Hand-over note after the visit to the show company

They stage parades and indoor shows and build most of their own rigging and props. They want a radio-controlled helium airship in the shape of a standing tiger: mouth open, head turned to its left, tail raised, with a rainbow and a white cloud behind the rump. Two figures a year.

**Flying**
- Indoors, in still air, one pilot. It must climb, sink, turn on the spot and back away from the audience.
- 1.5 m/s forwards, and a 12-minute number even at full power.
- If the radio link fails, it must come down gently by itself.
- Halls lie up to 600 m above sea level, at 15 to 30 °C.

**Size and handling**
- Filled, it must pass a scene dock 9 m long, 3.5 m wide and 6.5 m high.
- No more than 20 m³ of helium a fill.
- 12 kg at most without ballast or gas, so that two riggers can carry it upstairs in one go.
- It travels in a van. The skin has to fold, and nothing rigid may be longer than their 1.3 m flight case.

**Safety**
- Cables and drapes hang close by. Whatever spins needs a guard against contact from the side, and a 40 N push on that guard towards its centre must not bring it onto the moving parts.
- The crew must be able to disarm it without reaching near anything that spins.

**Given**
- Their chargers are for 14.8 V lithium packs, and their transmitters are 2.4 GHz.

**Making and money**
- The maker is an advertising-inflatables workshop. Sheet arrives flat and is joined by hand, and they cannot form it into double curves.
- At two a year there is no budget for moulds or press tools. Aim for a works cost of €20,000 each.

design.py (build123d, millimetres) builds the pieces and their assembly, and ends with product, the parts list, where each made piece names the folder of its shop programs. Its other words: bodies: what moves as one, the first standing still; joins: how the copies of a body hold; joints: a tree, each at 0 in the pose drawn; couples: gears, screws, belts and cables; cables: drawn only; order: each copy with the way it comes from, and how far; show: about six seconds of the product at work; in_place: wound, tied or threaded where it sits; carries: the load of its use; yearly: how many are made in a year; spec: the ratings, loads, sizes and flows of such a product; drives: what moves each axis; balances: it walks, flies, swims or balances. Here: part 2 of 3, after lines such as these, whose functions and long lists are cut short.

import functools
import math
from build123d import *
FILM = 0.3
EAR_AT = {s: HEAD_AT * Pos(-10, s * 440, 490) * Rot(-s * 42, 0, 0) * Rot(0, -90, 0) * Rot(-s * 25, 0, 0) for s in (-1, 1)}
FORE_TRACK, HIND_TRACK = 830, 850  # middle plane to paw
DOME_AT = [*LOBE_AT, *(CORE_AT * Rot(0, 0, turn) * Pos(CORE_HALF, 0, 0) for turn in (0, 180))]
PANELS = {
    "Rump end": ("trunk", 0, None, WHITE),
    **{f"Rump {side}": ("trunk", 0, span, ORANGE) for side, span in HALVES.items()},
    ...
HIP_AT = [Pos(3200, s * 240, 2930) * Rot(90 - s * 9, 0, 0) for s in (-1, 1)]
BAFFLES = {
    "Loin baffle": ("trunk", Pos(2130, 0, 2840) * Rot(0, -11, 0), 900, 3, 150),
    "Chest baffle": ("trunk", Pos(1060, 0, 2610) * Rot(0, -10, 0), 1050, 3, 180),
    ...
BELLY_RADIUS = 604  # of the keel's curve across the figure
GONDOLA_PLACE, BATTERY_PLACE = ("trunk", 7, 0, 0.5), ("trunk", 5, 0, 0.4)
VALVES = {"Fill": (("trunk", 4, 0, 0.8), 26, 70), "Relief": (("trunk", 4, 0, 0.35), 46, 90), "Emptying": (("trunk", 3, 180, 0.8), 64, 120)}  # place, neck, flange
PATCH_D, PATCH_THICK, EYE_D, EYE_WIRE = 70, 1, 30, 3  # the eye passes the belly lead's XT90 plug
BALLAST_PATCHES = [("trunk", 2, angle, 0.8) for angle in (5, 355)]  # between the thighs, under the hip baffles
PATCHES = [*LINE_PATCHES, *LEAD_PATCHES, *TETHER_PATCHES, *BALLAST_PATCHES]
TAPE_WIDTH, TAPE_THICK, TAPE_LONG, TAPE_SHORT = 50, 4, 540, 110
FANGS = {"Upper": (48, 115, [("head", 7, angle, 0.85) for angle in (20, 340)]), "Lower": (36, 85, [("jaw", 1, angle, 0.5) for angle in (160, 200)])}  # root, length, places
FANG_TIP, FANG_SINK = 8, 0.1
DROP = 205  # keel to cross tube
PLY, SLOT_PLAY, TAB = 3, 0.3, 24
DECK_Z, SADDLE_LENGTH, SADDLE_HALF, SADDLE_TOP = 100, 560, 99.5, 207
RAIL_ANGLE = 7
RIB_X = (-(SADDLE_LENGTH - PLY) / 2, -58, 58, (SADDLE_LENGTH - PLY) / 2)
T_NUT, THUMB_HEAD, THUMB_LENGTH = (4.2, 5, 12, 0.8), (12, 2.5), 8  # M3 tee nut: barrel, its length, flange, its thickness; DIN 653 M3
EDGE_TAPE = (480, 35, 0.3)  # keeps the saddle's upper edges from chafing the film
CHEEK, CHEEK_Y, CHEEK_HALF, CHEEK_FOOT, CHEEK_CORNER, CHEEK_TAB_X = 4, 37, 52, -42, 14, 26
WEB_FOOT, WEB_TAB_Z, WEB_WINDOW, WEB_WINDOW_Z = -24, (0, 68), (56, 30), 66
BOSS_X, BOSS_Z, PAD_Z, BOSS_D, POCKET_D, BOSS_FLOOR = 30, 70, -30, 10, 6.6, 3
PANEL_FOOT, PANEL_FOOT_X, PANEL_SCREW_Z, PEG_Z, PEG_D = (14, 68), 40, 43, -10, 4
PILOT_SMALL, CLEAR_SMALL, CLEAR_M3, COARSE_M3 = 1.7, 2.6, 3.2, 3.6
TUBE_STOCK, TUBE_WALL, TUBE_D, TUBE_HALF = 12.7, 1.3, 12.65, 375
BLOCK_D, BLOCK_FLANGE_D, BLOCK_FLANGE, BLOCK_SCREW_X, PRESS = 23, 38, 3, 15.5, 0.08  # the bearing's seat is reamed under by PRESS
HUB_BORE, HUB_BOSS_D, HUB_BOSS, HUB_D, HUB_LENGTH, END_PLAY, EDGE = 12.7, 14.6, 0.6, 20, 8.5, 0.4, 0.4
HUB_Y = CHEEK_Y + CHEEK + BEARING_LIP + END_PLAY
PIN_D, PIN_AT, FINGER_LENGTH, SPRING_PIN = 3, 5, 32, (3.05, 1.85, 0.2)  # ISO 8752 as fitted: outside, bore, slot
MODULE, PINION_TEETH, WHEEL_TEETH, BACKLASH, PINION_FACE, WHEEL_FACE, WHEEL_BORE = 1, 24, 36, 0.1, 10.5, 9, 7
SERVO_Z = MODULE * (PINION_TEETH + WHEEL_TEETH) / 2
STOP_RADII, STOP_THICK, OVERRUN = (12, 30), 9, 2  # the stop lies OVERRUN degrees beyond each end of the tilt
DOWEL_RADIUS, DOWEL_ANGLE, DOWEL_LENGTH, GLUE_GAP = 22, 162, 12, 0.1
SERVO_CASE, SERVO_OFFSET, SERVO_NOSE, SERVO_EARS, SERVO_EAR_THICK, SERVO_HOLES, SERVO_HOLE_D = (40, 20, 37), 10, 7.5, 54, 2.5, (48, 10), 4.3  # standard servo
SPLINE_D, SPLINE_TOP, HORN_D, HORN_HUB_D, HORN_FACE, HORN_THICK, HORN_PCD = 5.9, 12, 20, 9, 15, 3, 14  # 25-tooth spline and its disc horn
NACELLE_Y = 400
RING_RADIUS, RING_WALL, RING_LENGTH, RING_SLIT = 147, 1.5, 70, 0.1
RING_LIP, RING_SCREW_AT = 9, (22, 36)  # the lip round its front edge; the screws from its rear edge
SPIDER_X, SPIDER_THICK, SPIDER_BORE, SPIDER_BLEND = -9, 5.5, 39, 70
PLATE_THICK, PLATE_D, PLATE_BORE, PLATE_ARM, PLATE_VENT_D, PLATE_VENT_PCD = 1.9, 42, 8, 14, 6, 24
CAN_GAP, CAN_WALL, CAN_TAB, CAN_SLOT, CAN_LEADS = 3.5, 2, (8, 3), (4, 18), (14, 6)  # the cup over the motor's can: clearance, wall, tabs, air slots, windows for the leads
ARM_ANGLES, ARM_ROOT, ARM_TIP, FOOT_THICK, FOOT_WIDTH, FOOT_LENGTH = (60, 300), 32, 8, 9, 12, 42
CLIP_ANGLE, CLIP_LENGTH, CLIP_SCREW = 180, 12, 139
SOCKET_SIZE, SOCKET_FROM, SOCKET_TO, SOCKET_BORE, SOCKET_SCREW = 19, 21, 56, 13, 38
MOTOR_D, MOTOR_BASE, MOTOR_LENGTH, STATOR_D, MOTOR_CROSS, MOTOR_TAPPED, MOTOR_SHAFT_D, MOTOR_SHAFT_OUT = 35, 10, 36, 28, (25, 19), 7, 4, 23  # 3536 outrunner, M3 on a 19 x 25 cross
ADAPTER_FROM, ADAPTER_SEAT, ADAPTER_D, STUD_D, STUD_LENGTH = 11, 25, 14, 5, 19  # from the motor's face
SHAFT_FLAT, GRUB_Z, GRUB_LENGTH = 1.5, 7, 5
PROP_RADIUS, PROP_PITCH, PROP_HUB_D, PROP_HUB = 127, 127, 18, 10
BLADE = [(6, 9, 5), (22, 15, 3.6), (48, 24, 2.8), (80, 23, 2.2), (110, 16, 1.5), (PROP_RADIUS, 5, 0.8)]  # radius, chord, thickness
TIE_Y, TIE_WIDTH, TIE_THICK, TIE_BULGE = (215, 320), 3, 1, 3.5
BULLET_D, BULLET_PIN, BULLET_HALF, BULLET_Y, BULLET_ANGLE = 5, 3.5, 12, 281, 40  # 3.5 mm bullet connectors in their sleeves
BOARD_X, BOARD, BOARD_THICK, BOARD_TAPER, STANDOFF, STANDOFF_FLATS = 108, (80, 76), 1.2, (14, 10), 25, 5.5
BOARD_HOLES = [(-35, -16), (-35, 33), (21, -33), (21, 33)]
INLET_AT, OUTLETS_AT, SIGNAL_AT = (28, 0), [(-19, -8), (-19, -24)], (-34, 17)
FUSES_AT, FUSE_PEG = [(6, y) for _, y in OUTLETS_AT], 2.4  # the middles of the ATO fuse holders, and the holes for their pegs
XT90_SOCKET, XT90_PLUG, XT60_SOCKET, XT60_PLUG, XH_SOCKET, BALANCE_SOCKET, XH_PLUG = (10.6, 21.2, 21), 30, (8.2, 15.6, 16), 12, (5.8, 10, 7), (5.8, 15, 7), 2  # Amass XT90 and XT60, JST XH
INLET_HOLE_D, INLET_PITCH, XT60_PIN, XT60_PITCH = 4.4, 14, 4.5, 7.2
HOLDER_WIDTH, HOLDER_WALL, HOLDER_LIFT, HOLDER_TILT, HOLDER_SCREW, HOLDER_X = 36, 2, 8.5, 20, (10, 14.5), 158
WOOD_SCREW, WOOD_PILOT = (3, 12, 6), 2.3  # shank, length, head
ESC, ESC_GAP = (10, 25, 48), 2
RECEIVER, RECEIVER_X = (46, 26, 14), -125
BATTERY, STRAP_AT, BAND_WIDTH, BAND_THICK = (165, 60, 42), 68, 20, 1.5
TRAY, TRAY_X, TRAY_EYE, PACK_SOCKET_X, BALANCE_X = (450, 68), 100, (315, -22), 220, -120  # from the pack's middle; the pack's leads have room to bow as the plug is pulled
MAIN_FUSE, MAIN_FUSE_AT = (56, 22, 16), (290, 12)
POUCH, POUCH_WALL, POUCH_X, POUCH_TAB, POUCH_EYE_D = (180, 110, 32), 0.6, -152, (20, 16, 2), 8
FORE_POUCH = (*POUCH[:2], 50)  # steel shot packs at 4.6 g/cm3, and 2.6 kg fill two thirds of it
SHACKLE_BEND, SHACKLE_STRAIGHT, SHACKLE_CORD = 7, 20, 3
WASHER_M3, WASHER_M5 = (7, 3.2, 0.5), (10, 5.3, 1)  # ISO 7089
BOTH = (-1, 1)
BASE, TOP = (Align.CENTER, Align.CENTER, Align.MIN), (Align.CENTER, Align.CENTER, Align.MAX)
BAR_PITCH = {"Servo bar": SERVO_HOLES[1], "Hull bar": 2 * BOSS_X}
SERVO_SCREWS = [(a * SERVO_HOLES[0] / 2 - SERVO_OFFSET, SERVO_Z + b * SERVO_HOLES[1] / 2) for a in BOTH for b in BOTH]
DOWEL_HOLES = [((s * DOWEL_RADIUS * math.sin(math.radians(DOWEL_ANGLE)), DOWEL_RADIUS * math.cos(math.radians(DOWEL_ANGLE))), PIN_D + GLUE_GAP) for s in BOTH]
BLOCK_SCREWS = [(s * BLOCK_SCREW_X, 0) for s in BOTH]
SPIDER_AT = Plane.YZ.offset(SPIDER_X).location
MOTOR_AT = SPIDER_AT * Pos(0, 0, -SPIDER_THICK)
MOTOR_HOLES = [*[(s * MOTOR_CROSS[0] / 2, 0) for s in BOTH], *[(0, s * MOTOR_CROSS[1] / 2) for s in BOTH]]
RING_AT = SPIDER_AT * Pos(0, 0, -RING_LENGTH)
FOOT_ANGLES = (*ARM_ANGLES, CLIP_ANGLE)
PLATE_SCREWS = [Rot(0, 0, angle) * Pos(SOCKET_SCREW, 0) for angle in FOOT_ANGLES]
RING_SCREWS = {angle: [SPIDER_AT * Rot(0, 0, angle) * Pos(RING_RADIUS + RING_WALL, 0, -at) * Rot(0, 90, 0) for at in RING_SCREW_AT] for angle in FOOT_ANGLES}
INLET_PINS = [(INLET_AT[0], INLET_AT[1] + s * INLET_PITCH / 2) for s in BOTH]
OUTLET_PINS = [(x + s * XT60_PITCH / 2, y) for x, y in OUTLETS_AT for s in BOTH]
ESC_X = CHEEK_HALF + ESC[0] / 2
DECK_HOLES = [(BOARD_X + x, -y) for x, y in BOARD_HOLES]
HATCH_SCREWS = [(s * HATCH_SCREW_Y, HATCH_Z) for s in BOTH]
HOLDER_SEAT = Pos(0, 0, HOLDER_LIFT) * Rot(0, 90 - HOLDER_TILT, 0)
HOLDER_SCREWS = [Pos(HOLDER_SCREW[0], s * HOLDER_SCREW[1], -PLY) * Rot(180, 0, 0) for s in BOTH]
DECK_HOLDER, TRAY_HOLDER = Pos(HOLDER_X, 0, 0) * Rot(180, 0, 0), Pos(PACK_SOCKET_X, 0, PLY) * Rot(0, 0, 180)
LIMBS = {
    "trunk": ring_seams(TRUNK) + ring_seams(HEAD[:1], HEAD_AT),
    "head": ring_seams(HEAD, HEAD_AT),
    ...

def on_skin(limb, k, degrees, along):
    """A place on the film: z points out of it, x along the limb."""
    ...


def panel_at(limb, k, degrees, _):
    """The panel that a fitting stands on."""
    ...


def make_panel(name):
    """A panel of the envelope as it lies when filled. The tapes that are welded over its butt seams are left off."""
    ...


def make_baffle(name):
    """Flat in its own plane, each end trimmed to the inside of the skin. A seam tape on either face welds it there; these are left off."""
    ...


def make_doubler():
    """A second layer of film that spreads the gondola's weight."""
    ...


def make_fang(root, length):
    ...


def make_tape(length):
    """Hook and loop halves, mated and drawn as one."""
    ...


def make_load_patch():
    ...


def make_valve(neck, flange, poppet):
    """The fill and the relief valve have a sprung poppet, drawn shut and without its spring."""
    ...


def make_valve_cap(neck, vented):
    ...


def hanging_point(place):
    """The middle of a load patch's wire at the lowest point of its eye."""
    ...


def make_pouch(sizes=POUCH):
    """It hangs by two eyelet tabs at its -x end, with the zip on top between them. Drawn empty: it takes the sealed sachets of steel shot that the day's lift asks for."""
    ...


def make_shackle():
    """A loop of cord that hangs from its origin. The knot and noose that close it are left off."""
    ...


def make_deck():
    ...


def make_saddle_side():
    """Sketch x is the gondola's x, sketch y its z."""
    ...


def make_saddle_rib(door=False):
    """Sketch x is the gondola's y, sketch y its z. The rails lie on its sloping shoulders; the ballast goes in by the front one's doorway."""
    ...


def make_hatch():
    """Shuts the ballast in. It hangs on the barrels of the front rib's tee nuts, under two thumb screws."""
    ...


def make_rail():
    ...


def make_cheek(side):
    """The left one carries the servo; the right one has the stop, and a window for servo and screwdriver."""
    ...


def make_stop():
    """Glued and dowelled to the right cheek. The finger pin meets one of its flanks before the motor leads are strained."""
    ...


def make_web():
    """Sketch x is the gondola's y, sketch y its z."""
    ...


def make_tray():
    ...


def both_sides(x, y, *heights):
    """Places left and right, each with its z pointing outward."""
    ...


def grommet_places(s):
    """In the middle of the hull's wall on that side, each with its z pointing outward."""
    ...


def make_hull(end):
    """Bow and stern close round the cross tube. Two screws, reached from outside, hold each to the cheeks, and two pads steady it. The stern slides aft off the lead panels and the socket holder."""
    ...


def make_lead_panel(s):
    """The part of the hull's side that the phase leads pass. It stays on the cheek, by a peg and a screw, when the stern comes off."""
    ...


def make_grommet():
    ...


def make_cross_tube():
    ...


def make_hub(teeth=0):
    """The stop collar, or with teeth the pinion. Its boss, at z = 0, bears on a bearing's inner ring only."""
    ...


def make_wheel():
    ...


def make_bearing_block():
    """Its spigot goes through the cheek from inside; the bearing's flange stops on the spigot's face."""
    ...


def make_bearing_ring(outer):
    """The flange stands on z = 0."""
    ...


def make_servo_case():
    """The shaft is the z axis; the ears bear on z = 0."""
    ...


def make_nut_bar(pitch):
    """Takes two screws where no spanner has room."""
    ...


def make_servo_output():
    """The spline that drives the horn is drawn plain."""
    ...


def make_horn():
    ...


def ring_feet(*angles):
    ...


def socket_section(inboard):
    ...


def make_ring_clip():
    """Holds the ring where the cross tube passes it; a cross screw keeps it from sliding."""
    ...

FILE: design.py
def make_motor_mount():
    """A spider that stands clear round the motor: two arms with feet for the ring, and one with the socket for the cross tube."""
    with BuildPart() as mount:
        with BuildSketch(Plane.YZ.offset(SPIDER_X)) as spider:
            for angle, reach, tip in (*[(angle, RING_RADIUS - FOOT_THICK / 2, ARM_TIP) for angle in ARM_ANGLES], (CLIP_ANGLE, SOCKET_TO, SOCKET_SIZE)):
                Polygon((0, -ARM_ROOT / 2), (reach, -tip / 2), (reach, tip / 2), (0, ARM_ROOT / 2), align=None, rotation=angle)
            fillet(spider.vertices().sort_by_distance((0, 0, 0))[:3], SPIDER_BLEND)
            Circle(SPIDER_BORE / 2 + SPIDER_THICK)
            Circle(SPIDER_BORE / 2, mode=Mode.SUBTRACT)
        extrude(amount=SPIDER_THICK, dir=(-1, 0, 0))
        extrude(ring_feet(*ARM_ANGLES), FOOT_LENGTH, dir=(-1, 0, 0))
        extrude(socket_section(SOCKET_TO), SOCKET_TO - SOCKET_FROM, dir=(0, 1, 0))
        with Locations(Plane.XZ.offset(SOCKET_TO)):
            CounterSinkHole(SOCKET_BORE / 2, SOCKET_BORE / 2 + 2 * EDGE, SOCKET_TO - (NACELLE_Y - TUBE_HALF), 90)
        with Locations(*[MOTOR_AT * at for at in PLATE_SCREWS]):
            Hole(CLEAR_M3 / 2)
        with Locations(*[at for angle in ARM_ANGLES for at in RING_SCREWS[angle]]):
            Hole(PILOT_SMALL / 2, FOOT_THICK + RING_WALL + 1)
    return mount.part


def make_motor_plate():
    """The motor is screwed to it metal on metal; it stands in the propeller's wash and lets that through to the windings."""
    with BuildPart() as plate:
        with BuildSketch():
            Circle(PLATE_D / 2)
            with Locations(*[at * Pos(-SOCKET_SCREW / 2, 0) for at in PLATE_SCREWS]):
                SlotCenterToCenter(SOCKET_SCREW, PLATE_ARM)
            Circle(PLATE_BORE / 2, mode=Mode.SUBTRACT)
            with Locations(*MOTOR_HOLES, *PLATE_SCREWS):
                Circle(CLEAR_M3 / 2, mode=Mode.SUBTRACT)
            with PolarLocations(PLATE_VENT_PCD / 2, 4, 45):
                Circle(PLATE_VENT_D / 2, mode=Mode.SUBTRACT)
        extrude(amount=PLATE_THICK)
    return plate.part


def make_can_guard():
    """A cup over the motor's turning can. It stands on the spider, at z = 0, and its third tab on the socket. It has a window for the leads on either side, as the left nacelle is turned over."""
    room, deep, socket = MOTOR_D / 2 + CAN_GAP, MOTOR_LENGTH - SPIDER_THICK + CAN_GAP, SOCKET_SIZE / 2 - SPIDER_X
    with BuildPart() as guard:
        Cylinder(room + CAN_WALL, deep + CAN_WALL, align=BASE)
        for z, screws in ((0, PLATE_SCREWS[:-1]), (socket, PLATE_SCREWS[-1:])):
            with BuildSketch(Plane.XY.offset(z)):
                with Locations(*[at * Pos(-SOCKET_SCREW / 2, 0) for at in screws]):
                    SlotCenterToCenter(SOCKET_SCREW, CAN_TAB[0])
                with Locations(*screws):
                    Circle(CLEAR_M3 / 2, mode=Mode.SUBTRACT)
            extrude(amount=CAN_TAB[1])
        Cylinder(room, deep, align=BASE, mode=Mode.SUBTRACT)
        Box(SOCKET_TO, SOCKET_SIZE + 2 * SLOT_PLAY, socket, align=(Align.MAX, Align.CENTER, Align.MIN), mode=Mode.SUBTRACT)
        Box(CAN_LEADS[0], 4 * room, CAN_LEADS[1], align=BASE, mode=Mode.SUBTRACT)
        with BuildSketch():
            with GridLocations(0, 2 * CAN_SLOT[0], 1, 5):
                SlotOverall(6 * CAN_SLOT[0], CAN_SLOT[0])
        extrude(amount=2 * deep, mode=Mode.SUBTRACT)
        with Locations((0, 0, deep - CAN_WALL)):
            with PolarLocations(room, 4, 45):
                Box(4 * CAN_WALL, *CAN_SLOT, align=TOP, mode=Mode.SUBTRACT)
    return guard.part


def make_guard_ring():
    """A strip rolled round z, with its butt seam on +x."""
    with BuildPart() as ring:
        Cylinder(RING_RADIUS + RING_WALL, RING_LENGTH, align=BASE)
        Hole(RING_RADIUS)
        Box(2 * RING_RADIUS, RING_SLIT, RING_LENGTH, align=(Align.MIN, Align.CENTER, Align.MIN), mode=Mode.SUBTRACT)
        with Locations(*[Rot(0, 0, angle) * Pos(RING_RADIUS, 0, RING_LENGTH - at) * Rot(0, 90, 0) for angle in FOOT_ANGLES for at in RING_SCREW_AT]):
            Cylinder(CLEAR_SMALL / 2, 4 * RING_WALL, mode=Mode.SUBTRACT)
    return ring.part


def make_ring_lip():
    """Cemented round the ring's front edge, it keeps the ring round and clear of the blades."""
    with BuildPart() as lip:
        with BuildSketch():
            Circle(RING_RADIUS + RING_WALL + RING_LIP)
            Circle(RING_RADIUS + RING_WALL + GLUE_GAP / 2, mode=Mode.SUBTRACT)
        extrude(amount=RING_WALL)
    return lip.part


def make_stator():
    """The mounting face is z = 0; the shaft leaves it toward -z."""
    with BuildPart() as stator:
        Cylinder(MOTOR_D / 2, MOTOR_BASE, align=BASE)
        chamfer(stator.edges().filter_by(GeomType.CIRCLE).sort_by(Axis.Z)[0], 1)
        Cylinder(STATOR_D / 2, MOTOR_LENGTH - 5, align=BASE)
        Hole(MOTOR_SHAFT_D / 2 + 0.03)
        with Locations(*MOTOR_HOLES):
            Cylinder(1.5, MOTOR_TAPPED, align=BASE, mode=Mode.SUBTRACT)
        with PolarLocations(PLATE_VENT_PCD / 2, 4, 45):
            Hole(PLATE_VENT_D / 2)
    return stator.part


def make_rotor():
    with BuildPart() as rotor:
        with Locations((0, 0, MOTOR_LENGTH)):
            Cylinder(MOTOR_D / 2, MOTOR_LENGTH - MOTOR_BASE - 0.5, align=TOP)
        chamfer(rotor.edges().filter_by(GeomType.CIRCLE).sort_by(Axis.Z)[-1], 2)
        Cylinder(STATOR_D / 2 + 0.3, MOTOR_LENGTH - 4, align=BASE, mode=Mode.SUBTRACT)
        with PolarLocations(STATOR_D / 3, 5):
            Hole(2.2)
        with Locations((0, 0, MOTOR_LENGTH)):
            Cylinder(MOTOR_SHAFT_D / 2, MOTOR_LENGTH + MOTOR_SHAFT_OUT, align=TOP)
        with Locations((SHAFT_FLAT + MOTOR_SHAFT_D / 2, 0, -ADAPTER_FROM)):
            Box(MOTOR_SHAFT_D, MOTOR_SHAFT_D, MOTOR_SHAFT_OUT, align=TOP, mode=Mode.SUBTRACT)
    return rotor.part


def make_adapter():
    """A set screw holds it on the shaft's flat; the propeller's seat is z = 0."""
    with BuildPart() as adapter:
        Cylinder(ADAPTER_D / 2, ADAPTER_SEAT - ADAPTER_FROM, align=BASE)
        chamfer(adapter.edges().filter_by(GeomType.CIRCLE).sort_by(Axis.Z)[-1], 3)
        Cylinder(STUD_D / 2, STUD_LENGTH, align=TOP)
        with Locations((0, 0, ADAPTER_SEAT - MOTOR_SHAFT_OUT)):
            Cylinder(MOTOR_SHAFT_D / 2, MOTOR_SHAFT_OUT, align=BASE, mode=Mode.SUBTRACT)
        with Locations(Plane.YZ * Pos(0, GRUB_Z)):
            Cylinder(1.5, ADAPTER_D, align=BASE, mode=Mode.SUBTRACT)
    return adapter.part


def make_propeller(hand):
    """10 x 5 inch, three blades, right (1) or left (-1) handed."""
    with BuildPart() as blade:
        for radius, chord, thick in BLADE:
            twist = min(math.degrees(math.atan2(PROP_PITCH, 2 * math.pi * radius)), 36)
            with BuildSketch(Plane.YZ.offset(radius)):
                Ellipse(chord / 2, thick / 2, rotation=hand * twist)
        loft()
    with BuildPart() as propeller:
        Cylinder(PROP_HUB_D / 2, PROP_HUB)
        with PolarLocations(0, 3):
            add(blade.part)
        Hole(STUD_D / 2 + 0.05)
    return propeller.part


# ---------------------------------------------------------------- Electrics and standard parts
def board_outline():
    (length, width), (back, side) = BOARD, BOARD_TAPER
    half = [(-length / 2, width / 2), (length / 2 - back, width / 2), (length / 2, width / 2 - side)]
    return [*half, *[(x, -y) for x, y in half[::-1]]][::-1]


def make_power_board():
    with BuildPart() as board:
        with BuildSketch():
            Polygon(*board_outline(), align=None)
            for places, d in ((BOARD_HOLES, CLEAR_M3), (INLET_PINS, INLET_HOLE_D), (OUTLET_PINS, XT60_PIN), (FUSES_AT, FUSE_PEG)):
                with Locations(*places):
                    Circle(d / 2, mode=Mode.SUBTRACT)
        extrude(amount=BOARD_THICK)
    return board.part


def make_case(size, radius=1):
    """A bought unit in its case or sleeve, standing on z = 0."""
    with BuildPart() as case:
        Box(*size, align=BASE)
        fillet(case.edges(), radius)
    return case.part


def make_connector(size, plug=0):
    """A keyed socket that stands on z = 0 and opens upward, or its plug with a grip of that length."""
    (thick, wide, deep), wall = size, 0.8
    with BuildPart() as connector:
        with Locations((0, 0, deep if plug else 0)):
            Box(thick, wide, plug or deep, align=BASE)
        with BuildSketch(Plane.XY.offset(deep)) as key:
            Rectangle(thick - 2 * wall, wide - 2 * wall)
            chamfer(key.vertices().group_by(Axis.Y)[0], wall)
        extrude(amount=-deep / 2, mode=Mode.ADD if plug else Mode.SUBTRACT)
    return connector.part


def make_socket_holder():
    """Screwed to the plywood at z = 0. An XT90 socket is bonded in, down to a shoulder, and tilts its plug clear for the fingers."""
    thick, wide, deep = XT90_SOCKET
    out = thick / 2 + HOLDER_WALL
    rear, crest, sill = ((HOLDER_SEAT * Pos(x, 0, z)).position for x, z in ((-out, -HOLDER_WALL), (-out, deep), (out, deep)))
    with BuildPart() as holder:
        with BuildSketch(Plane.XZ):
            Polygon((rear.X, 0), (sill.X, 0), (sill.X, sill.Z), (crest.X, crest.Z), (rear.X, rear.Z), align=None)
        extrude(amount=HOLDER_WIDTH / 2, both=True)
        with Locations(HOLDER_SEAT):
            Box(thick + SLOT_PLAY, wide + SLOT_PLAY, deep, align=BASE, mode=Mode.SUBTRACT)
            Box(thick - HOLDER_WALL, wide - HOLDER_WALL, deep, align=TOP, mode=Mode.SUBTRACT)
        chamfer(holder.faces().sort_by(HOLDER_SEAT.z_axis)[-1].inner_wires()[0].edges(), EDGE)
        with Locations(*HOLDER_SCREWS):
            Hole(WOOD_PILOT / 2, WOOD_SCREW[1] + 1)
    return holder.part


def make_bullet(plug):
    """The socket stands on z = 0, and its plug on the socket's mouth."""
    with BuildPart() as bullet:
        with Locations((0, 0, BULLET_HALF)):
            Cylinder(BULLET_D / 2, BULLET_HALF, align=BASE if plug else TOP)
            Cylinder(BULLET_PIN / 2, 2 * BULLET_PIN, align=TOP, mode=Mode.ADD if plug else Mode.SUBTRACT)
    return bullet.part


def make_battery_strap():
    with BuildPart() as strap:
        with BuildSketch(Plane.YZ):
            RectangleRounded(BATTERY[1] + 2 * BAND_THICK, BATTERY[2] + PLY + 2 * BAND_THICK, BAND_THICK)
            Rectangle(BATTERY[1], BATTERY[2] + PLY, mode=Mode.SUBTRACT)
        extrude(amount=BAND_WIDTH / 2, both=True)
    return strap.part


def make_cable_tie():
    """Round the cross tube (the z axis) and the three motor leads behind it."""
    with BuildPart() as tie:
        with BuildSketch():
            for grow, mode in ((TIE_THICK, Mode.ADD), (0, Mode.SUBTRACT)):
                with Locations((TIE_BULGE / 2, 0)):
                    SlotCenterToCenter(TIE_BULGE, TUBE_D + 2 * grow, mode=mode)
        extrude(amount=TIE_WIDTH / 2, both=True)
    return tie.part


def make_sleeve(outside, bore, length):
    with BuildPart() as sleeve:
        Cylinder(outside / 2, length, align=BASE)
        Hole(bore / 2)
    return sleeve.part


def make_dowel():
    with BuildPart() as dowel:
        Cylinder(PIN_D / 2, DOWEL_LENGTH, align=BASE)
        chamfer(dowel.edges().filter_by(GeomType.CIRCLE), 0.3)
    return dowel.part


def make_spring_pin(length):
    outside, bore, slot = SPRING_PIN
    with BuildPart() as pin:
        Cylinder(outside / 2, length, align=BASE)
        chamfer(pin.edges().filter_by(GeomType.CIRCLE), 0.3)
        Hole(bore / 2)
        Box(slot, outside, length, align=(Align.CENTER, Align.MIN, Align.MIN), mode=Mode.SUBTRACT)
    return pin.part


def make_standoff():
    with BuildPart() as standoff:
        with BuildSketch():
            RegularPolygon(STANDOFF_FLATS / 2, 6, major_radius=False)
        extrude(amount=STANDOFF)
        Hole(1.5)
    return standoff.part


def make_cap_screw(length):
    """ISO 4762, M3."""
    with BuildPart() as screw:
        Cylinder(2.75, 3, align=BASE)
        Cylinder(1.5, length, align=TOP)
        with BuildSketch(Plane.XY.offset(3)):
            RegularPolygon(1.25, 6, major_radius=False)
        extrude(amount=-1.6, mode=Mode.SUBTRACT)
    return screw.part


def make_set_screw():
    """ISO 4026, M3."""
    with BuildPart() as screw:
        Cylinder(1.5, GRUB_LENGTH, align=TOP)
        chamfer(screw.edges().filter_by(GeomType.CIRCLE), 0.35)
        with BuildSketch():
            RegularPolygon(0.75, 6, major_radius=False)
        extrude(amount=-2, mode=Mode.SUBTRACT)
    return screw.part


def make_tapping_screw(d=2.2, length=9.5, head=4.2, high=1.8):
    with BuildPart() as screw:
        with BuildSketch(Plane.XZ):
            Polygon((0, -length), (0.1 * d, -length), (d / 2, 0.8 * d - length), (d / 2, 0), (head / 2, 0), (head / 2, 0.6 * high), (head / 3, high), (0, high), align=None)
        revolve(axis=Axis.Z)
        with Locations((0, 0, high)):
            for turn in (0, 90):
                Box(head / 2, head / 8, high, rotation=(0, 0, turn), mode=Mode.SUBTRACT)
    return screw.part


def make_wood_screw():
    d, length, head = WOOD_SCREW
    with BuildPart() as screw:
        with BuildSketch(Plane.XZ):
            Polygon((0, -length), (0.1, -length), (d / 2, 1.2 * d - length), (d / 2, (d - head) / 2), (head / 2, 0), (0, 0), align=None)
        revolve(axis=Axis.Z)
        for turn in (0, 90):
            Box(head / 2, head / 8, head / 3, rotation=(0, 0, turn), mode=Mode.SUBTRACT)
    return screw.part


def make_thumb_screw():
    """DIN 653, M3; its knurl is left off."""
    with BuildPart() as screw:
        Cylinder(THUMB_HEAD[0] / 2, THUMB_HEAD[1], align=BASE)
        chamfer(screw.edges().filter_by(GeomType.CIRCLE), EDGE)
        Cylinder(1.5, THUMB_LENGTH, align=TOP)
    return screw.part


def make_tee_nut():
    """The flange bears on z = 0; its prongs are left off."""
    barrel, length, flange, thick = T_NUT
    with BuildPart() as nut:
        Cylinder(barrel / 2, length, align=BASE)
        Cylinder(flange / 2, thick, align=TOP)
        Hole(1.5)
    return nut.part


def make_lock_nut(d):
    """ISO 10511."""
    flats, body, high = {3: (5.5, 2.4, 4), 5: (8, 4.7, 6.2)}[d]
    with BuildPart() as nut:
        with BuildSketch():
            RegularPolygon(flats / 2, 6, major_radius=False)
        extrude(amount=body)
        Cylinder(0.47 * flats, high, align=BASE)
        Hole(d / 2)
    return nut.part


# ---------------------------------------------------------------- Places
FLIP, ACROSS = Rot(180, 0, 0), {s: Rot(-s * 90, 0, 0) for s in BOTH}  # ACROSS turns z toward the left or the right
COPIES = {
    "ear": [EAR_AT[s] for s in BOTH],
    "fore paw": [Pos(0, s * FORE_TRACK, 0) for s in BOTH],
    "hind paw": [Pos(0, s * HIND_TRACK, 0) for s in BOTH],
    "dome": DOME_AT,
}
BAFFLE_AT = {**{name: [at] for name, (_, at, *_) in BAFFLES.items()}, "Hip baffle": HIP_AT, "Ear baffle": [at * BAFFLES["Ear baffle"][1] for at in COPIES["ear"]]}
PATCH_AT = [on_skin(*place) for place in PATCHES]
VALVE_AT = {name: on_skin(*place) for name, (place, *_) in VALVES.items()}
FANG_AT = {name: [on_skin(*place) * Pos(0, 0, -FANG_SINK) for place in places] for name, (*_, places) in FANGS.items()}
BATTERY_AT = on_skin(*BATTERY_PLACE)
TRAY_AT = BATTERY_AT * Pos(0, 0, TAPE_THICK)
SHACKLE_AT = [Pos(hanging_point(place)) * Pos(0, 0, (EYE_WIRE + SHACKLE_CORD) / 2) for place in BALLAST_PATCHES]
POUCH_DROP = 2 * SHACKLE_BEND + SHACKLE_STRAIGHT + (POUCH_EYE_D - SHACKLE_CORD + POUCH_TAB[0] + POUCH[0]) / 2 - GLUE_GAP
POUCH_AT = Pos(SHACKLE_AT[0].position.X, 0, SHACKLE_AT[0].position.Z - POUCH_DROP) * Rot(0, 90, 0) * Pos(0, 0, -POUCH[2] / 2)
GONDOLA = on_skin(*GONDOLA_PLACE) * Rot(0, 180, 0) * Pos(0, 0, -DROP)
TAPE_AT = [GONDOLA * Pos(0, 0, DROP + BELLY_RADIUS) * Rot(180 + s * RAIL_ANGLE, 0, 0) * Pos(0, 0, BELLY_RADIUS + FILM) for s in BOTH]
BEARING_AT = [GONDOLA * Pos(0, s * (CHEEK_Y + CHEEK), 0) * ACROSS[s] for s in BOTH]
SERVO_AT = GONDOLA * Pos(0, -CHEEK_Y, SERVO_Z) * ACROSS[-1]
HORN_AT = SERVO_AT * Rot(0, 0, 180 / WHEEL_TEETH)
NACELLE_AT = [GONDOLA * Pos(0, -NACELLE_Y, 0) * FLIP, GONDOLA * Pos(0, NACELLE_Y, 0)]
SEAT_AT = [at * MOTOR_AT * Pos(0, 0, -ADAPTER_SEAT) for at in NACELLE_AT]
BOARD_AT = GONDOLA * Pos(BOARD_X, 0, DECK_Z - STANDOFF) * FLIP
HOLDER_AT = [GONDOLA * Pos(0, 0, DECK_Z) * DECK_HOLDER, TRAY_AT * TRAY_HOLDER]
INLET, PACK_INLET = (at * HOLDER_SEAT for at in HOLDER_AT)
OUTLETS = [BOARD_AT * Pos(*at, BOARD_THICK) * Rot(0, 0, 90) for at in OUTLETS_AT]
SIGNAL = BOARD_AT * Pos(*SIGNAL_AT, BOARD_THICK)
ESC_AT = [GONDOLA * Pos(ESC_X, s * (ESC[1] + ESC_GAP) / 2, WEB_FOOT) for s in BOTH]
RECEIVER_AT = GONDOLA * Pos(RECEIVER_X, 0, DECK_Z) * FLIP
MAIN_FUSE_ON = TRAY_AT * Pos(*MAIN_FUSE_AT, PLY)
BALANCE = TRAY_AT * Pos(BALANCE_X, 0, PLY + BALANCE_SOCKET[0] / 2) * Rot(0, 90, 0)
FRONT_RIB_AT = GONDOLA * Plane.YZ.offset(RIB_X[0] - PLY / 2).location
PANEL_SEATS = [GONDOLA * at for at in both_sides(PANEL_FOOT_X, CHEEK_Y, PANEL_SCREW_Z)]
FORE_POUCH_AT = GONDOLA * Pos(POUCH_X, 0, DECK_Z + PLY)
BULLET_AT = [GONDOLA * Rot(0, -k * BULLET_ANGLE, 0) * Pos((TUBE_D + BULLET_D) / 2, s * BULLET_Y, 0) * ACROSS[s] for s in BOTH for k in (-1, 0, 1)]
# Seats of the screws that have a washer under the head, and the lift that this gives them
BLOCK_SEATS = [at * Pos(x, y) for at in BEARING_AT for x, y in BLOCK_SCREWS]
SERVO_SEATS = [GONDOLA * Pos(x, SERVO_EAR_THICK - CHEEK_Y, z) * ACROSS[1] for x, z in SERVO_SCREWS]
MOTOR_SEATS = [at * MOTOR_AT * Pos(x, y, -PLATE_THICK) * FLIP for at in NACELLE_AT for x, y in MOTOR_HOLES]
DECK_SEATS = [GONDOLA * Pos(x, y, DECK_Z + PLY) for x, y in DECK_HOLES]
ON_WASHER = Pos(0, 0, WASHER_M3[2])
# The motor plate's screws, by where they leave it; washer and nut bear on the can guard's tabs, which lie on the spider's arms and on the socket behind the cross tube
PLATE_SEATS = [at * MOTOR_AT * place for at in NACELLE_AT for place in PLATE_SCREWS[:-1]]
MOUNT_SEATS = [at * MOTOR_AT * PLATE_SCREWS[-1] for at in NACELLE_AT]
ON_PLATE, ON_ARM, ON_SOCKET = Pos(0, 0, -PLATE_THICK) * FLIP, Pos(0, 0, SPIDER_THICK + CAN_TAB[1]), Pos(0, 0, SPIDER_THICK - SPIDER_X + SOCKET_SIZE / 2 + CAN_TAB[1])

if __name__ == "__main__":
    panel = {name: make_panel(name) for name in PANELS}
    fang = {name: make_fang(root, length) for name, (root, length, _) in FANGS.items()}
    baffle = {name: make_baffle(name) for name in BAFFLES}
    valve = {name: make_valve(neck, flange, name != "Emptying") for name, (_, neck, flange) in VALVES.items()}
    cap = {name: make_valve_cap(neck, name == "Relief") for name, (_, neck, _) in VALVES.items()}
    patch, pouch, long_tape, short_tape, strap, tie = make_load_patch(), make_pouch(), make_tape(TAPE_LONG), make_tape(TAPE_SHORT), make_battery_strap(), make_cable_tie()
    saddle_side, rib, rail, web = make_saddle_side(), make_saddle_rib(), make_rail(), make_web()
    bar = {name: make_nut_bar(pitch) for name, pitch in BAR_PITCH.items()}
    block, outer_ring, inner_ring, dowel = make_bearing_block(), make_bearing_ring(True), make_bearing_ring(False), make_dowel()
    mount, clip, ring, stator, rotor, adapter = make_motor_mount(), make_ring_clip(), make_guard_ring(), make_stator(), make_rotor(), make_adapter()
    screw, set_screw, ring_screw = {length: make_cap_screw(length) for length in (8, 12, 16, 25, 35)}, make_set_screw(), make_tapping_screw()
    nut, prop_nut, washer, prop_washer, standoff = make_lock_nut(3), make_lock_nut(5), make_sleeve(*WASHER_M3), make_sleeve(*WASHER_M5), make_standoff()
    inlet, inlet_plug, bullet_socket, bullet_plug = make_connector(XT90_SOCKET), make_connector(XT90_SOCKET, XT90_PLUG), make_bullet(False), make_bullet(True)
    outlet, outlet_plug, controller = make_connector(XT60_SOCKET), make_connector(XT60_SOCKET, XT60_PLUG), make_case(ESC)
    motor_plate, can_guard, lip, grommet, holder, shackle = make_motor_plate(), make_can_guard(), make_ring_lip(), make_grommet(), make_socket_holder(), make_shackle()
    tee_nut, thumb_screw, wood_screw = make_tee_nut(), make_thumb_screw(), make_wood_screw()
    assembly = Compound(children=[
        Location() * panel["Rump end"],  # Rump end-1
        Location() * panel["Rump left"],  # Rump left-1
        Location() * panel["Rump right"],  # Rump right-1
        Location() * panel["Keel 1"],  # Keel 1-1
        Location() * panel["Keel 2"],  # Keel 2-1
        Location() * panel["Keel 3"],  # Keel 3-1
        Location() * panel["Keel 9"],  # Keel 9-1
        Location() * panel["Back 1"],  # Back 1-1
        Location() * panel["Back 2"],  # Back 2-1
        Location() * panel["Back 3"],  # Back 3-1
        Location() * panel["Back 9"],  # Back 9-1
        Location() * panel["Keel 4"],  # Keel 4-1
        Location() * panel["Keel 5"],  # Keel 5-1
        Location() * panel["Keel 6"],  # Keel 6-1
        Location() * panel["Keel 7"],  # Keel 7-1
        Location() * panel["Keel 10"],  # Keel 10-1
        Location() * panel["Keel 11"],  # Keel 11-1
        Location() * panel["Keel 12"],  # Keel 12-1
        Location() * panel["Keel 8"],  # Keel 8-1
        Location() * panel["Flank 4 left"],  # Flank 4 left-1
        Location() * panel["Flank 5 left"],  # Flank 5 left-1
        Location() * panel["Flank 6 left"],  # Flank 6 left-1
        Location() * panel["Flank 7 left"],  # Flank 7 left-1
        Location() * panel["Flank 10 left"],  # Flank 10 left-1
        Location() * panel["Flank 11 left"],  # Flank 11 left-1
        Location() * panel["Flank 12 left"],  # Flank 12 left-1
        Location() * panel["Flank 8 left"],  # Flank 8 left-1
        Location() * panel["Flank 4 right"],  # Flank 4 right-1
        Location() * panel["Flank 5 right"],  # Flank 5 right-1
        Location() * panel["Flank 6 right"],  # Flank 6 right-1
        Location() * panel["Flank 7 right"],  # Flank 7 right-1
        Location() * panel["Flank 10 right"],  # Flank 10 right-1
        Location() * panel["Flank 11 right"],  # Flank 11 right-1
        Location() * panel["Flank 12 right"],  # Flank 12 right-1
        Location() * panel["Flank 8 right"],  # Flank 8 right-1
        Location() * panel["Ruff 1 left"],  # Ruff 1 left-1
        Location() * panel["Ruff 1 right"],  # Ruff 1 right-1
        Location() * panel["Ruff 2 left"],  # Ruff 2 left-1
        Location() * panel["Ruff 2 right"],  # Ruff 2 right-1
        Location() * panel["Ruff 3 left"],  # Ruff 3 left-1
        Location() * panel["Ruff 3 right"],  # Ruff 3 right-1
        Location() * panel["Ruff 4 left"],  # Ruff 4 left-1
        Location() * panel["Ruff 4 right"],  # Ruff 4 right-1
        Location() * panel["Face 1"],  # Face 1-1
        Location() * panel["Face 2"],  # Face 2-1
        Location() * panel["Face 3"],  # Face 3-1
        Location() * panel["Face 4"],  # Face 4-1
        Location() * panel["Face 5"],  # Face 5-1
        Location() * panel["Palate 1"],  # Palate 1-1
        Location() * panel["Palate 2"],  # Palate 2-1
        Location() * panel["Palate 3"],  # Palate 3-1
        Location() * panel["Palate 4"],  # Palate 4-1
        Location() * panel["Palate 5"],  # Palate 5-1
        Location() * panel["Muzzle"],  # Muzzle-1
        Location() * panel["Nose"],  # Nose-1
        Location() * panel["Jaw 1"],  # Jaw 1-1
        Location() * panel["Tongue"],  # Tongue-1
        Location() * panel["Jaw 2"],  # Jaw 2-1
        Location() * panel["Jaw 3"],  # Jaw 3-1
        Location() * panel["Jaw end"],  # Jaw end-1
        Location() * panel["Ear root left"],  # Ear root left-1
        Location() * panel["Ear root right"],  # Ear root right-1
        *[at * panel["Ear 1"] for at in COPIES["ear"]],  # Ear 1
        *[at * panel["Ear 2"] for at in COPIES["ear"]],  # Ear 2
        *[at * panel["Ear end"] for at in COPIES["ear"]],  # Ear end
        Location() * panel["Fore leg 1 left"],  # Fore leg 1 left-1
        Location() * panel["Fore leg 2 left"],  # Fore leg 2 left-1
        Location() * panel["Fore leg 3 left"],  # Fore leg 3 left-1
        Location() * panel["Fore leg 4 left"],  # Fore leg 4 left-1
        Location() * panel["Fore leg 5 left"],  # Fore leg 5 left-1
        Location() * panel["Fore leg 6 left"],  # Fore leg 6 left-1
        Location() * panel["Fore leg 7 left"],  # Fore leg 7 left-1
        Location() * panel["Fore leg 1 right"],  # Fore leg 1 right-1
        Location() * panel["Fore leg 2 right"],  # Fore leg 2 right-1
        Location() * panel["Fore leg 3 right"],  # Fore leg 3 right-1
        Location() * panel["Fore leg 4 right"],  # Fore leg 4 right-1
        Location() * panel["Fore leg 5 right"],  # Fore leg 5 right-1
        Location() * panel["Fore leg 6 right"],  # Fore leg 6 right-1
        Location() * panel["Fore leg 7 right"],  # Fore leg 7 right-1
        Location() * panel["Hind leg 1 left"],  # Hind leg 1 left-1
        Location() * panel["Hind leg 2 left"],  # Hind leg 2 left-1
        Location() * panel["Hind leg 3 left"],  # Hind leg 3 left-1
        Location() * panel["Hind leg 4 left"],  # Hind leg 4 left-1
        Location() * panel["Hind leg 5 left"],  # Hind leg 5 left-1
        Location() * panel["Hind leg 6 left"],  # Hind leg 6 left-1
        Location() * panel["Hind leg 7 left"],  # Hind leg 7 left-1
        Location() * panel["Hind leg 8 left"],  # Hind leg 8 left-1
        Location() * panel["Hind leg 9 left"],  # Hind leg 9 left-1
        Location() * panel["Hind leg 10 left"],  # Hind leg 10 left-1
        Location() * panel["Hind leg 1 right"],  # Hind leg 1 right-1
        Location() * panel["Hind leg 2 right"],  # Hind leg 2 right-1
        Location() * panel["Hind leg 3 right"],  # Hind leg 3 right-1
        Location() * panel["Hind leg 4 right"],  # Hind leg 4 right-1
        Location() * panel["Hind leg 5 right"],  # Hind leg 5 right-1
        Location() * panel["Hind leg 6 right"],  # Hind leg 6 right-1
        Location() * panel["Hind leg 7 right"],  # Hind leg 7 right-1
        Location() * panel["Hind leg 8 right"],  # Hind leg 8 right-1
        Location() * panel["Hind leg 9 right"],  # Hind leg 9 right-1
        Location() * panel["Hind leg 10 right"],  # Hind leg 10 right-1
        *[at * panel["Fore paw 1"] for at in COPIES["fore paw"]],  # Fore paw 1
        *[at * panel["Fore paw 2"] for at in COPIES["fore paw"]],  # Fore paw 2
        *[at * panel["Fore paw 3"] for at in COPIES["fore paw"]],  # Fore paw 3
        *[at * panel["Fore paw 4"] for at in COPIES["fore paw"]],  # Fore paw 4
        *[at * panel["Fore sole"] for at in COPIES["fore paw"]],  # Fore sole
        *[at * panel["Hind paw 1"] for at in COPIES["hind paw"]],  # Hind paw 1
        *[at * panel["Hind paw 2"] for at in COPIES["hind paw"]],  # Hind paw 2
        *[at * panel["Hind paw 3"] for at in COPIES["hind paw"]],  # Hind paw 3
        *[at * panel["Hind paw 4"] for at in COPIES["hind paw"]],  # Hind paw 4
        *[at * panel["Hind sole"] for at in COPIES["hind paw"]],  # Hind sole
        Location() * panel["Tail 1"],  # Tail 1-1
        Location() * panel["Tail 2"],  # Tail 2-1
        Location() * panel["Tail 3"],  # Tail 3-1
        Location() * panel["Tail 4"],  # Tail 4-1
        Location() * panel["Tail 5"],  # Tail 5-1
        Location() * panel["Tail 6"],  # Tail 6-1
        Location() * panel["Tail 7"],  # Tail 7-1
        Location() * panel["Tail end"],  # Tail end-1
        Location() * panel["Rainbow 1 left"],  # Rainbow 1 left-1
        Location() * panel["Rainbow 1 right"],  # Rainbow 1 right-1
        Location() * panel["Rainbow 2 left"],  # Rainbow 2 left-1
        Location() * panel["Rainbow 2 right"],  # Rainbow 2 right-1
        Location() * panel["Cloud core left"],  # Cloud core left-1
        Location() * panel["Cloud core right"],  # Cloud core right-1
        Location() * panel["Cloud lobe 1"],  # Cloud lobe 1-1
        Location() * panel["Cloud lobe 2"],  # Cloud lobe 2-1
        Location() * panel["Cloud lobe 3"],  # Cloud lobe 3-1
        Location() * panel["Cloud lobe 4"],  # Cloud lobe 4-1
        Location() * panel["Cloud lobe 5"],  # Cloud lobe 5-1
        *[at * panel["Cloud dome 1"] for at in COPIES["dome"]],  # Cloud dome 1
        *[at * panel["Cloud dome 2"] for at in COPIES["dome"]],  # Cloud dome 2
        *[at * panel["Cloud dome 3"] for at in COPIES["dome"]],  # Cloud dome 3
        *[at * panel["Cloud dome end"] for at in COPIES["dome"]],  # Cloud dome end
        *[at * baffle["Loin baffle"] for at in BAFFLE_AT["Loin baffle"]],  # Loin baffle
        *[at * baffle["Chest baffle"] for at in BAFFLE_AT["Chest baffle"]],  # Chest baffle
        *[at * baffle["Hip baffle"] for at in BAFFLE_AT["Hip baffle"]],  # Hip baffle
        *[at * baffle["Shoulder baffle left"] for at in BAFFLE_AT["Shoulder baffle left"]],  # Shoulder baffle left
        *[at * baffle["Shoulder baffle right"] for at in BAFFLE_AT["Shoulder baffle right"]],  # Shoulder baffle right
        *[at * baffle["Rainbow baffle 1"] for at in BAFFLE_AT["Rainbow baffle 1"]],  # Rainbow baffle 1
        *[at * baffle["Rainbow baffle 2"] for at in BAFFLE_AT["Rainbow baffle 2"]],  # Rainbow baffle 2
        *[at * baffle["Rainbow baffle 3"] for at in BAFFLE_AT["Rainbow baffle 3"]],  # Rainbow baffle 3
        *[at * baffle["Rainbow baffle 4"] for at in BAFFLE_AT["Rainbow baffle 4"]],  # Rainbow baffle 4
        *[at * baffle["Ear baffle"] for at in BAFFLE_AT["Ear baffle"]],  # Ear baffle
        Location() * make_doubler(),  # Belly doubler-1
        *[at * fang["Upper"] for at in FANG_AT["Upper"]],  # Upper fang
        *[at * fang["Lower"] for at in FANG_AT["Lower"]],  # Lower fang
        VALVE_AT["Fill"] * valve["Fill"],  # Fill valve-1
        VALVE_AT["Fill"] * cap["Fill"],  # Fill cap-1
        VALVE_AT["Relief"] * valve["Relief"],  # Relief valve-1
        VALVE_AT["Relief"] * cap["Relief"],  # Relief cap-1
        VALVE_AT["Emptying"] * valve["Emptying"],  # Emptying valve-1
        VALVE_AT["Emptying"] * cap["Emptying"],  # Emptying cap-1
        *[at * patch for at in PATCH_AT],  # Load patch
        *[at * long_tape for at in TAPE_AT],  # Long tape
        BATTERY_AT * short_tape,  # Short tape-1
        *[at * shackle for at in SHACKLE_AT],  # Shackle
        POUCH_AT * pouch,  # Ballast pouch-1
        FORE_POUCH_AT * make_pouch(FORE_POUCH),  # Fore ballast pouch-1
        TRAY_AT * make_tray(),  # Battery tray-1
        BATTERY_AT * Pos(0, 0, TAPE_THICK + PLY) * make_case(BATTERY),  # Battery-1

        *[BATTERY_AT * Pos(s * STRAP_AT, 0, TAPE_THICK + (PLY + BATTERY[2]) / 2) * strap for s in BOTH],  # Battery strap
        GONDOLA * Pos(0, 0, DECK_Z) * make_deck(),  # Deck-1
        *[GONDOLA * Pos(0, s * (SADDLE_HALF + PLY / 2) + PLY / 2, 0) * ACROSS[-1] * saddle_side for s in BOTH],  # Saddle side
        *[GONDOLA * at * make_case(EDGE_TAPE, GLUE_GAP) for at in both_sides(0, SADDLE_HALF + PLY, SADDLE_TOP - EDGE_TAPE[1] / 2)],  # Edge tape
        FRONT_RIB_AT * make_saddle_rib(door=True),  # Front rib-1
        FRONT_RIB_AT * Pos(0, 0, -PLY) * make_hatch(),  # Hatch-1
        *[FRONT_RIB_AT * Pos(*at, PLY) * FLIP * tee_nut for at in HATCH_SCREWS],  # Hatch nut
        *[FRONT_RIB_AT * Pos(*at, -PLY) * FLIP * thumb_screw for at in HATCH_SCREWS],  # Hatch screw
        *[GONDOLA * Plane.YZ.offset(x - PLY / 2).location * rib for x in RIB_X[1:]],  # Saddle rib
        *[at * Pos(0, 0, TAPE_THICK) * rail for at in TAPE_AT],  # Rail
        GONDOLA * Pos(0, -CHEEK_Y, 0) * ACROSS[-1] * make_cheek("left"),  # Left cheek-1
        GONDOLA * Pos(0, CHEEK_Y + CHEEK, 0) * ACROSS[-1] * make_cheek("right"),  # Right cheek-1
        *[GONDOLA * Plane.YZ.offset(x).location * web for x in (-CHEEK_HALF, CHEEK_HALF - PLY)],  # Web
        GONDOLA * make_hull(-1),  # Bow-1
        GONDOLA * make_hull(1),  # Stern-1
        GONDOLA * make_lead_panel(-1),  # Left lead panel-1
        GONDOLA * make_lead_panel(1),  # Right lead panel-1
        *[at * tee_nut for at in PANEL_SEATS],  # Panel nut
        *[at * Pos(0, 0, CHEEK + BOSS_FLOOR) * screw[8] for at in PANEL_SEATS],  # Panel screw
        *[GONDOLA * at * grommet for s in BOTH for at in grommet_places(s)],  # Grommet
        *[GONDOLA * Pos(0, s * CHEEK_Y, BOSS_Z) * ACROSS[-s] * Rot(0, 0, 90) * bar["Hull bar"] for s in BOTH],  # Hull bar
        *[GONDOLA * at * screw[12] for end in BOTH for at in both_sides(end * BOSS_X, CHEEK_Y + CHEEK + BOSS_FLOOR, BOSS_Z)],  # Hull screw
        *[at * Pos(0, 0, -CHEEK - BLOCK_FLANGE) * block for at in BEARING_AT],  # Bearing block
        *[at * washer for at in BLOCK_SEATS],  # Block washer
        *[at * ON_WASHER * screw[12] for at in BLOCK_SEATS],  # Block screw
        *[at * Pos(0, 0, -CHEEK - BLOCK_FLANGE) * FLIP * nut for at in BLOCK_SEATS],  # Block nut
        *[at * outer_ring for at in BEARING_AT],  # Bearing outer ring
        *[at * inner_ring for at in BEARING_AT],  # Bearing inner ring
        GONDOLA * Pos(0, CHEEK_Y + CHEEK + STOP_THICK, 0) * ACROSS[-1] * make_stop(),  # Stop-1
        *[GONDOLA * Pos(x, CHEEK_Y, z) * ACROSS[1] * dowel for (x, z), _ in DOWEL_HOLES],  # Stop dowel
        GONDOLA * make_cross_tube(),  # Cross tube-1
        GONDOLA * Pos(0, -HUB_Y, 0) * ACROSS[-1] * make_hub(PINION_TEETH),  # Pinion-1
        GONDOLA * Pos(0, HUB_Y, 0) * ACROSS[1] * make_hub(),  # Collar-1
        GONDOLA * Pos(0, -HUB_Y - PIN_AT, -HUB_D / 2) * make_spring_pin(HUB_D),  # Pinion pin-1
        GONDOLA * Pos(0, HUB_Y + PIN_AT, -HUB_D / 2) * make_spring_pin(FINGER_LENGTH),  # Finger pin-1
        SERVO_AT * make_servo_case(),  # Servo case-1
        SERVO_AT * make_servo_output(),  # Servo output-1
        *[at * washer for at in SERVO_SEATS],  # Servo washer
        *[at * ON_WASHER * screw[12] for at in SERVO_SEATS],  # Servo screw
        *[SERVO_AT * Pos(x, 0, CHEEK) * bar["Servo bar"] for x, _ in SERVO_SCREWS[::2]],  # Servo bar
        HORN_AT * make_horn(),  # Servo horn-1
        HORN_AT * Pos(0, 0, HORN_FACE) * screw[8],  # Horn screw-1
        HORN_AT * Pos(0, 0, HORN_FACE) * make_wheel(),  # Wheel-1
        *[HORN_AT * Pos(0, 0, HORN_FACE + WHEEL_FACE) * at * screw[12] for at in PolarLocations(HORN_PCD / 2, 4)],  # Wheel screw
        *[at * mount for at in NACELLE_AT],  # Motor mount
        *[at * MOTOR_AT * Pos(0, 0, -PLATE_THICK) * motor_plate for at in NACELLE_AT],  # Motor plate
        *[at * SPIDER_AT * can_guard for at in NACELLE_AT],  # Can guard
        *[at * ON_PLATE * screw[16] for at in PLATE_SEATS],  # Plate screw
        *[at * ON_ARM * washer for at in PLATE_SEATS],  # Plate washer
        *[at * ON_ARM * ON_WASHER * nut for at in PLATE_SEATS],  # Plate nut
        *[at * ON_PLATE * screw[35] for at in MOUNT_SEATS],  # Mount screw
        *[at * ON_SOCKET * washer for at in MOUNT_SEATS],  # Mount washer
        *[at * ON_SOCKET * ON_WASHER * nut for at in MOUNT_SEATS],  # Mount nut
        *[at * clip for at in NACELLE_AT],  # Ring clip
        *[GONDOLA * Pos(0, s * (NACELLE_Y - CLIP_SCREW), SOCKET_SIZE / 2) * screw[25] for s in BOTH],  # Clip screw
        *[GONDOLA * Pos(0, s * (NACELLE_Y - CLIP_SCREW), -SOCKET_SIZE / 2) * FLIP * nut for s in BOTH],  # Clip nut
        *[at * RING_AT * ring for at in NACELLE_AT],  # Guard ring
        *[at * RING_AT * lip for at in NACELLE_AT],  # Ring lip
        *[at * place * ring_screw for at in NACELLE_AT for pair in RING_SCREWS.values() for place in pair],  # Ring screw
        *[at * MOTOR_AT * stator for at in NACELLE_AT],  # Motor stator
        *[at * MOTOR_AT * rotor for at in NACELLE_AT],  # Motor rotor
        *[at * washer for at in MOTOR_SEATS],  # Motor washer
        *[at * ON_WASHER * screw[8] for at in MOTOR_SEATS],  # Motor screw
        *[at * adapter for at in SEAT_AT],  # Propeller adapter
        *[at * Pos(SHAFT_FLAT + GRUB_LENGTH, 0, GRUB_Z) * Rot(0, 90, 0) * set_screw for at in SEAT_AT],  # Adapter screw
        SEAT_AT[0] * Pos(0, 0, -PROP_HUB / 2) * make_propeller(-1),  # Left propeller-1
        SEAT_AT[1] * Pos(0, 0, -PROP_HUB / 2) * make_propeller(1),  # Right propeller-1
        *[at * Pos(0, 0, -PROP_HUB) * FLIP * prop_washer for at in SEAT_AT],  # Propeller washer
        *[at * Pos(0, 0, -PROP_HUB - WASHER_M5[2]) * FLIP * prop_nut for at in SEAT_AT],  # Propeller nut
        *[GONDOLA * Pos(0, s * y, 0) * ACROSS[s] * tie for s in BOTH for y in TIE_Y],  # Cable tie
        *[at * bullet_socket for at in BULLET_AT],  # Phase socket
        *[at * bullet_plug for at in BULLET_AT],  # Phase plug
        BOARD_AT * make_power_board(),  # Power board-1
        *[at * Pos(0, 0, -PLY - STANDOFF) * standoff for at in DECK_SEATS],  # Standoff
        *[at * washer for at in DECK_SEATS],  # Deck washer
        *[at * ON_WASHER * screw[8] for at in DECK_SEATS],  # Deck screw
        *[BOARD_AT * Pos(x, y, BOARD_THICK) * screw[8] for x, y in BOARD_HOLES],  # Board screw
        *[at * holder for at in HOLDER_AT],  # Socket holder
        *[at * place * wood_screw for at in HOLDER_AT for place in HOLDER_SCREWS],  # Holder screw
        INLET * inlet,  # Battery socket-1
        INLET * inlet_plug,  # Battery plug-1
        PACK_INLET * inlet,  # Pack socket-1
        PACK_INLET * inlet_plug,  # Pack plug-1
        MAIN_FUSE_ON * make_case(MAIN_FUSE),  # Main fuse-1
        BALANCE * make_connector(BALANCE_SOCKET),  # Balance socket-1
        BALANCE * make_connector(BALANCE_SOCKET, XH_PLUG),  # Balance plug-1
        *[at * outlet for at in OUTLETS],  # Controller socket
        *[at * outlet_plug for at in OUTLETS],  # Controller plug
        SIGNAL * make_connector(XH_SOCKET),  # Receiver socket-1
        SIGNAL * make_connector(XH_SOCKET, XH_PLUG),  # Receiver plug-1
        *[at * controller for at in ESC_AT],  # Speed controller
        RECEIVER_AT * make_case(RECEIVER),  # Receiver-1
    ])


# ---------------------------------------------------------------- Product
def spot(frame, *xyz):
    return [round(v, 2) for v in (frame * Pos(*xyz)).position]


def way(frame, *xyz):
    return [round(v, 5) for v in ((frame * Pos(*xyz)).position - frame.position).normalized()]


def copies(name, count, first=1):
    return [f"{name}-{k}" for k in range(first, first + count)]


def put(names, frame, xyz, travel):
    return {"put": names, "from": way(frame, *xyz), "travel": travel}


def made(name, material, finish, **more):
    return {name: {"folder": name.lower().replace(" ", "_"), "material": material, "finish": finish, **more}}


def bought(name, finish, material, grams, **more):
    return {"bought": name, "finish": finish, "material": material, "grams": grams, **more}


def thread(male, d, pitch, x, y, z0, z1):
    return {"male": male, "d": d, "pitch": pitch, "from": [x, y, z0], "to": [x, y, z1]}


def panel_steps(*limbs):
    """Ring by ring along each limb: a whole ring comes along the axis, a part of one from outside. Valves and doubler are welded to their panels first."""
    steps = []
    for limb in limbs:
        for name, (_, k, span, _) in sorted(((n, p) for n, p in PANELS.items() if p[0] == limb), key=lambda item: (item[1][1], item[1][2] is not None)):
            seams = LIMBS[limb]
            toward = (seams[min(k + 1, len(seams) - 1)][0].origin - seams[min(k, len(seams) - 2)][0].origin).normalized()
            if span and span[1] - span[0] < 270:
                toward += Vector(way(on_skin(limb, k, sum(span) / 2, 0.5), 0, 0, 1))
            fittings = [put([copy], on_skin(*place), UP, 25) for copy, place in WELDED_ON.items() if panel_at(*place) == f"{name}-1"]
            steps += [{"group": name, "steps": [{"put": [f"{name}-1"]}, *fittings]}] * bool(fittings)
            steps += [put([f"@{name}" if fittings else f"{name}-{n + 1}"], at, tuple(toward), PANEL_TRAVEL) for n, at in enumerate(COPIES.get(limb, [Location()]))]
        steps += [put([f"{name}-{n}"], at, UP, PANEL_TRAVEL) for name, (of, *_) in BAFFLES.items() if of == limb for n, at in enumerate(BAFFLE_AT[name], 1)]
    return steps


# The seams of the envelope: each panel, and those that are welded to it. Stubs of seam under 120 mm, where a limb cuts a panel's corner, are welded too but not listed
SEAMS = {
    "Rump end-1": "Rump left-1, Rump right-1, Tail 1-1, Rainbow 1 left-1, Rainbow 1 right-1",
    "Rump left-1": "Keel 1-1, Back 1-1, Hind leg 7 left-1, Hind leg 8 left-1, Tail 1-1, Rainbow 1 left-1",
    "Rump right-1": "Keel 1-1, Back 1-1, Hind leg 7 right-1, Hind leg 8 right-1, Tail 1-1, Rainbow 1 right-1",
    "Keel 1-1": "Keel 2-1, Hind leg 6 left-1, Hind leg 7 left-1, Hind leg 6 right-1, Hind leg 7 right-1, Rainbow 1 left-1, Rainbow 1 right-1",
    "Keel 2-1": "Keel 3-1, Hind leg 6 left-1, Hind leg 6 right-1",
    "Keel 3-1": "Keel 4-1, Hind leg 6 left-1, Hind leg 6 right-1",
    "Keel 9-1": "Keel 10-1, Keel 8-1, Fore leg 3 left-1, Fore leg 4 left-1, Fore leg 3 right-1, Fore leg 4 right-1",
    "Back 1-1": "Back 2-1, Hind leg 9 left-1, Hind leg 10 left-1, Hind leg 9 right-1, Hind leg 10 right-1, Tail 1-1",
    "Back 2-1": "Back 3-1, Hind leg 10 left-1, Hind leg 10 right-1",
    "Back 3-1": "Flank 4 left-1, Flank 4 right-1, Hind leg 8 left-1, Hind leg 9 left-1, Hind leg 10 left-1, Hind leg 8 right-1, Hind leg 9 right-1, Hind leg 10 right-1",
    "Back 9-1": "Flank 10 left-1, Flank 8 left-1, Flank 10 right-1, Flank 8 right-1, Fore leg 7 left-1, Fore leg 7 right-1",
    "Keel 4-1": "Keel 5-1, Flank 4 left-1, Flank 4 right-1",
    "Keel 5-1": "Keel 6-1, Flank 5 left-1, Flank 5 right-1",
    "Keel 6-1": "Keel 7-1, Flank 6 left-1, Flank 6 right-1",
    "Keel 7-1": "Keel 8-1, Flank 7 left-1, Flank 7 right-1",
    "Keel 10-1": "Keel 11-1, Flank 10 left-1, Flank 10 right-1, Fore leg 4 left-1",
    "Keel 11-1": "Keel 12-1, Flank 11 left-1, Flank 11 right-1",
    "Keel 12-1": "Flank 12 left-1, Flank 12 right-1, Ruff 1 right-1",
    "Keel 8-1": "Fore leg 3 left-1, Fore leg 3 right-1",
    "Flank 4 left-1": "Flank 5 left-1, Flank 4 right-1, Hind leg 6 left-1, Hind leg 7 left-1",
    "Flank 5 left-1": "Flank 6 left-1, Flank 5 right-1",
    "Flank 6 left-1": "Flank 7 left-1, Flank 6 right-1",
    "Flank 7 left-1": "Flank 8 left-1, Flank 7 right-1, Fore leg 4 left-1",
    "Flank 10 left-1": "Flank 11 left-1, Flank 10 right-1, Fore leg 4 left-1, Fore leg 5 left-1, Fore leg 6 left-1, Fore leg 7 left-1",
    "Flank 11 left-1": "Flank 12 left-1, Flank 11 right-1",
    "Flank 12 left-1": "Flank 12 right-1, Ruff 1 left-1, Ruff 1 right-1",
    "Flank 8 left-1": "Flank 8 right-1, Fore leg 4 left-1, Fore leg 5 left-1, Fore leg 6 left-1, Fore leg 7 left-1",
    "Flank 4 right-1": "Flank 5 right-1, Hind leg 6 right-1, Hind leg 7 right-1",
    "Flank 5 right-1": "Flank 6 right-1",
    "Flank 6 right-1": "Flank 7 right-1",
    "Flank 7 right-1": "Flank 8 right-1, Fore leg 4 right-1",
    "Flank 10 right-1": "Flank 11 right-1, Fore leg 4 right-1, Fore leg 5 right-1, Fore leg 6 right-1",
    "Flank 11 right-1": "Flank 12 right-1",
    "Flank 12 right-1": "Ruff 1 left-1, Ruff 1 right-1",
    "Flank 8 right-1": "Fore leg 4 right-1, Fore leg 5 right-1, Fore leg 6 right-1, Fore leg 7 right-1",
    "Ruff 1 left-1": "Ruff 1 right-1, Ruff 2 left-1",
    "Ruff 1 right-1": "Ruff 2 right-1",
    "Ruff 2 left-1": "Ruff 2 right-1, Ruff 3 left-1, Ear root left-1",
    "Ruff 2 right-1": "Ruff 3 right-1, Ear root right-1",
    "Ruff 3 left-1": "Ruff 3 right-1, Ruff 4 left-1, Ear root left-1",
    "Ruff 3 right-1": "Ruff 4 right-1, Ear root right-1",
    "Ruff 4 left-1": "Ruff 4 right-1, Face 1-1, Jaw 1-1",
    "Ruff 4 right-1": "Face 1-1, Jaw 1-1",
    "Face 1-1": "Face 2-1, Palate 1-1",
    "Face 2-1": "Face 3-1, Palate 2-1",
    "Face 3-1": "Face 4-1, Palate 3-1",
    "Face 4-1": "Face 5-1, Palate 4-1",
    "Face 5-1": "Palate 5-1, Muzzle-1",
    "Palate 1-1": "Palate 2-1, Tongue-1",
    "Palate 2-1": "Palate 3-1",
    "Palate 3-1": "Palate 4-1",
    "Palate 4-1": "Palate 5-1",
    "Palate 5-1": "Muzzle-1",
    "Muzzle-1": "Nose-1",
    "Jaw 1-1": "Tongue-1, Jaw 2-1",
    "Tongue-1": "Jaw 2-1",
    "Jaw 2-1": "Jaw 3-1",
    "Jaw 3-1": "Jaw end-1",
    "Ear root left-1": "Ear 1-1",
    "Ear root right-1": "Ear 1-2",
    "Ear 1-1": "Ear 2-1",
    "Ear 1-2": "Ear 2-2",
    "Ear 2-1": "Ear end-1",
    "Ear 2-2": "Ear end-2",
    "Fore leg 1 left-1": "Fore leg 2 left-1, Fore paw 4-1",
    "Fore leg 2 left-1": "Fore leg 3 left-1",
    "Fore leg 3 left-1": "Fore leg 4 left-1",
    "Fore leg 4 left-1": "Fore leg 5 left-1",
    "Fore leg 5 left-1": "Fore leg 6 left-1",
    "Fore leg 6 left-1": "Fore leg 7 left-1",
    "Fore leg 1 right-1": "Fore leg 2 right-1, Fore paw 4-2",
    "Fore leg 2 right-1": "Fore leg 3 right-1",
    "Fore leg 3 right-1": "Fore leg 4 right-1",
    "Fore leg 4 right-1": "Fore leg 5 right-1",
    "Fore leg 5 right-1": "Fore leg 6 right-1",
    "Fore leg 6 right-1": "Fore leg 7 right-1",
    "Hind leg 1 left-1": "Hind leg 2 left-1, Hind paw 4-1",
    "Hind leg 2 left-1": "Hind leg 3 left-1",
    "Hind leg 3 left-1": "Hind leg 4 left-1",
    "Hind leg 4 left-1": "Hind leg 5 left-1",
    "Hind leg 5 left-1": "Hind leg 6 left-1",
    "Hind leg 6 left-1": "Hind leg 7 left-1",
    "Hind leg 7 left-1": "Hind leg 8 left-1",
    "Hind leg 8 left-1": "Hind leg 9 left-1",
    "Hind leg 9 left-1": "Hind leg 10 left-1",
    "Hind leg 1 right-1": "Hind leg 2 right-1, Hind paw 4-2",
    "Hind leg 2 right-1": "Hind leg 3 right-1",
    "Hind leg 3 right-1": "Hind leg 4 right-1",
    "Hind leg 4 right-1": "Hind leg 5 right-1",
    "Hind leg 5 right-1": "Hind leg 6 right-1",
    "Hind leg 6 right-1": "Hind leg 7 right-1",
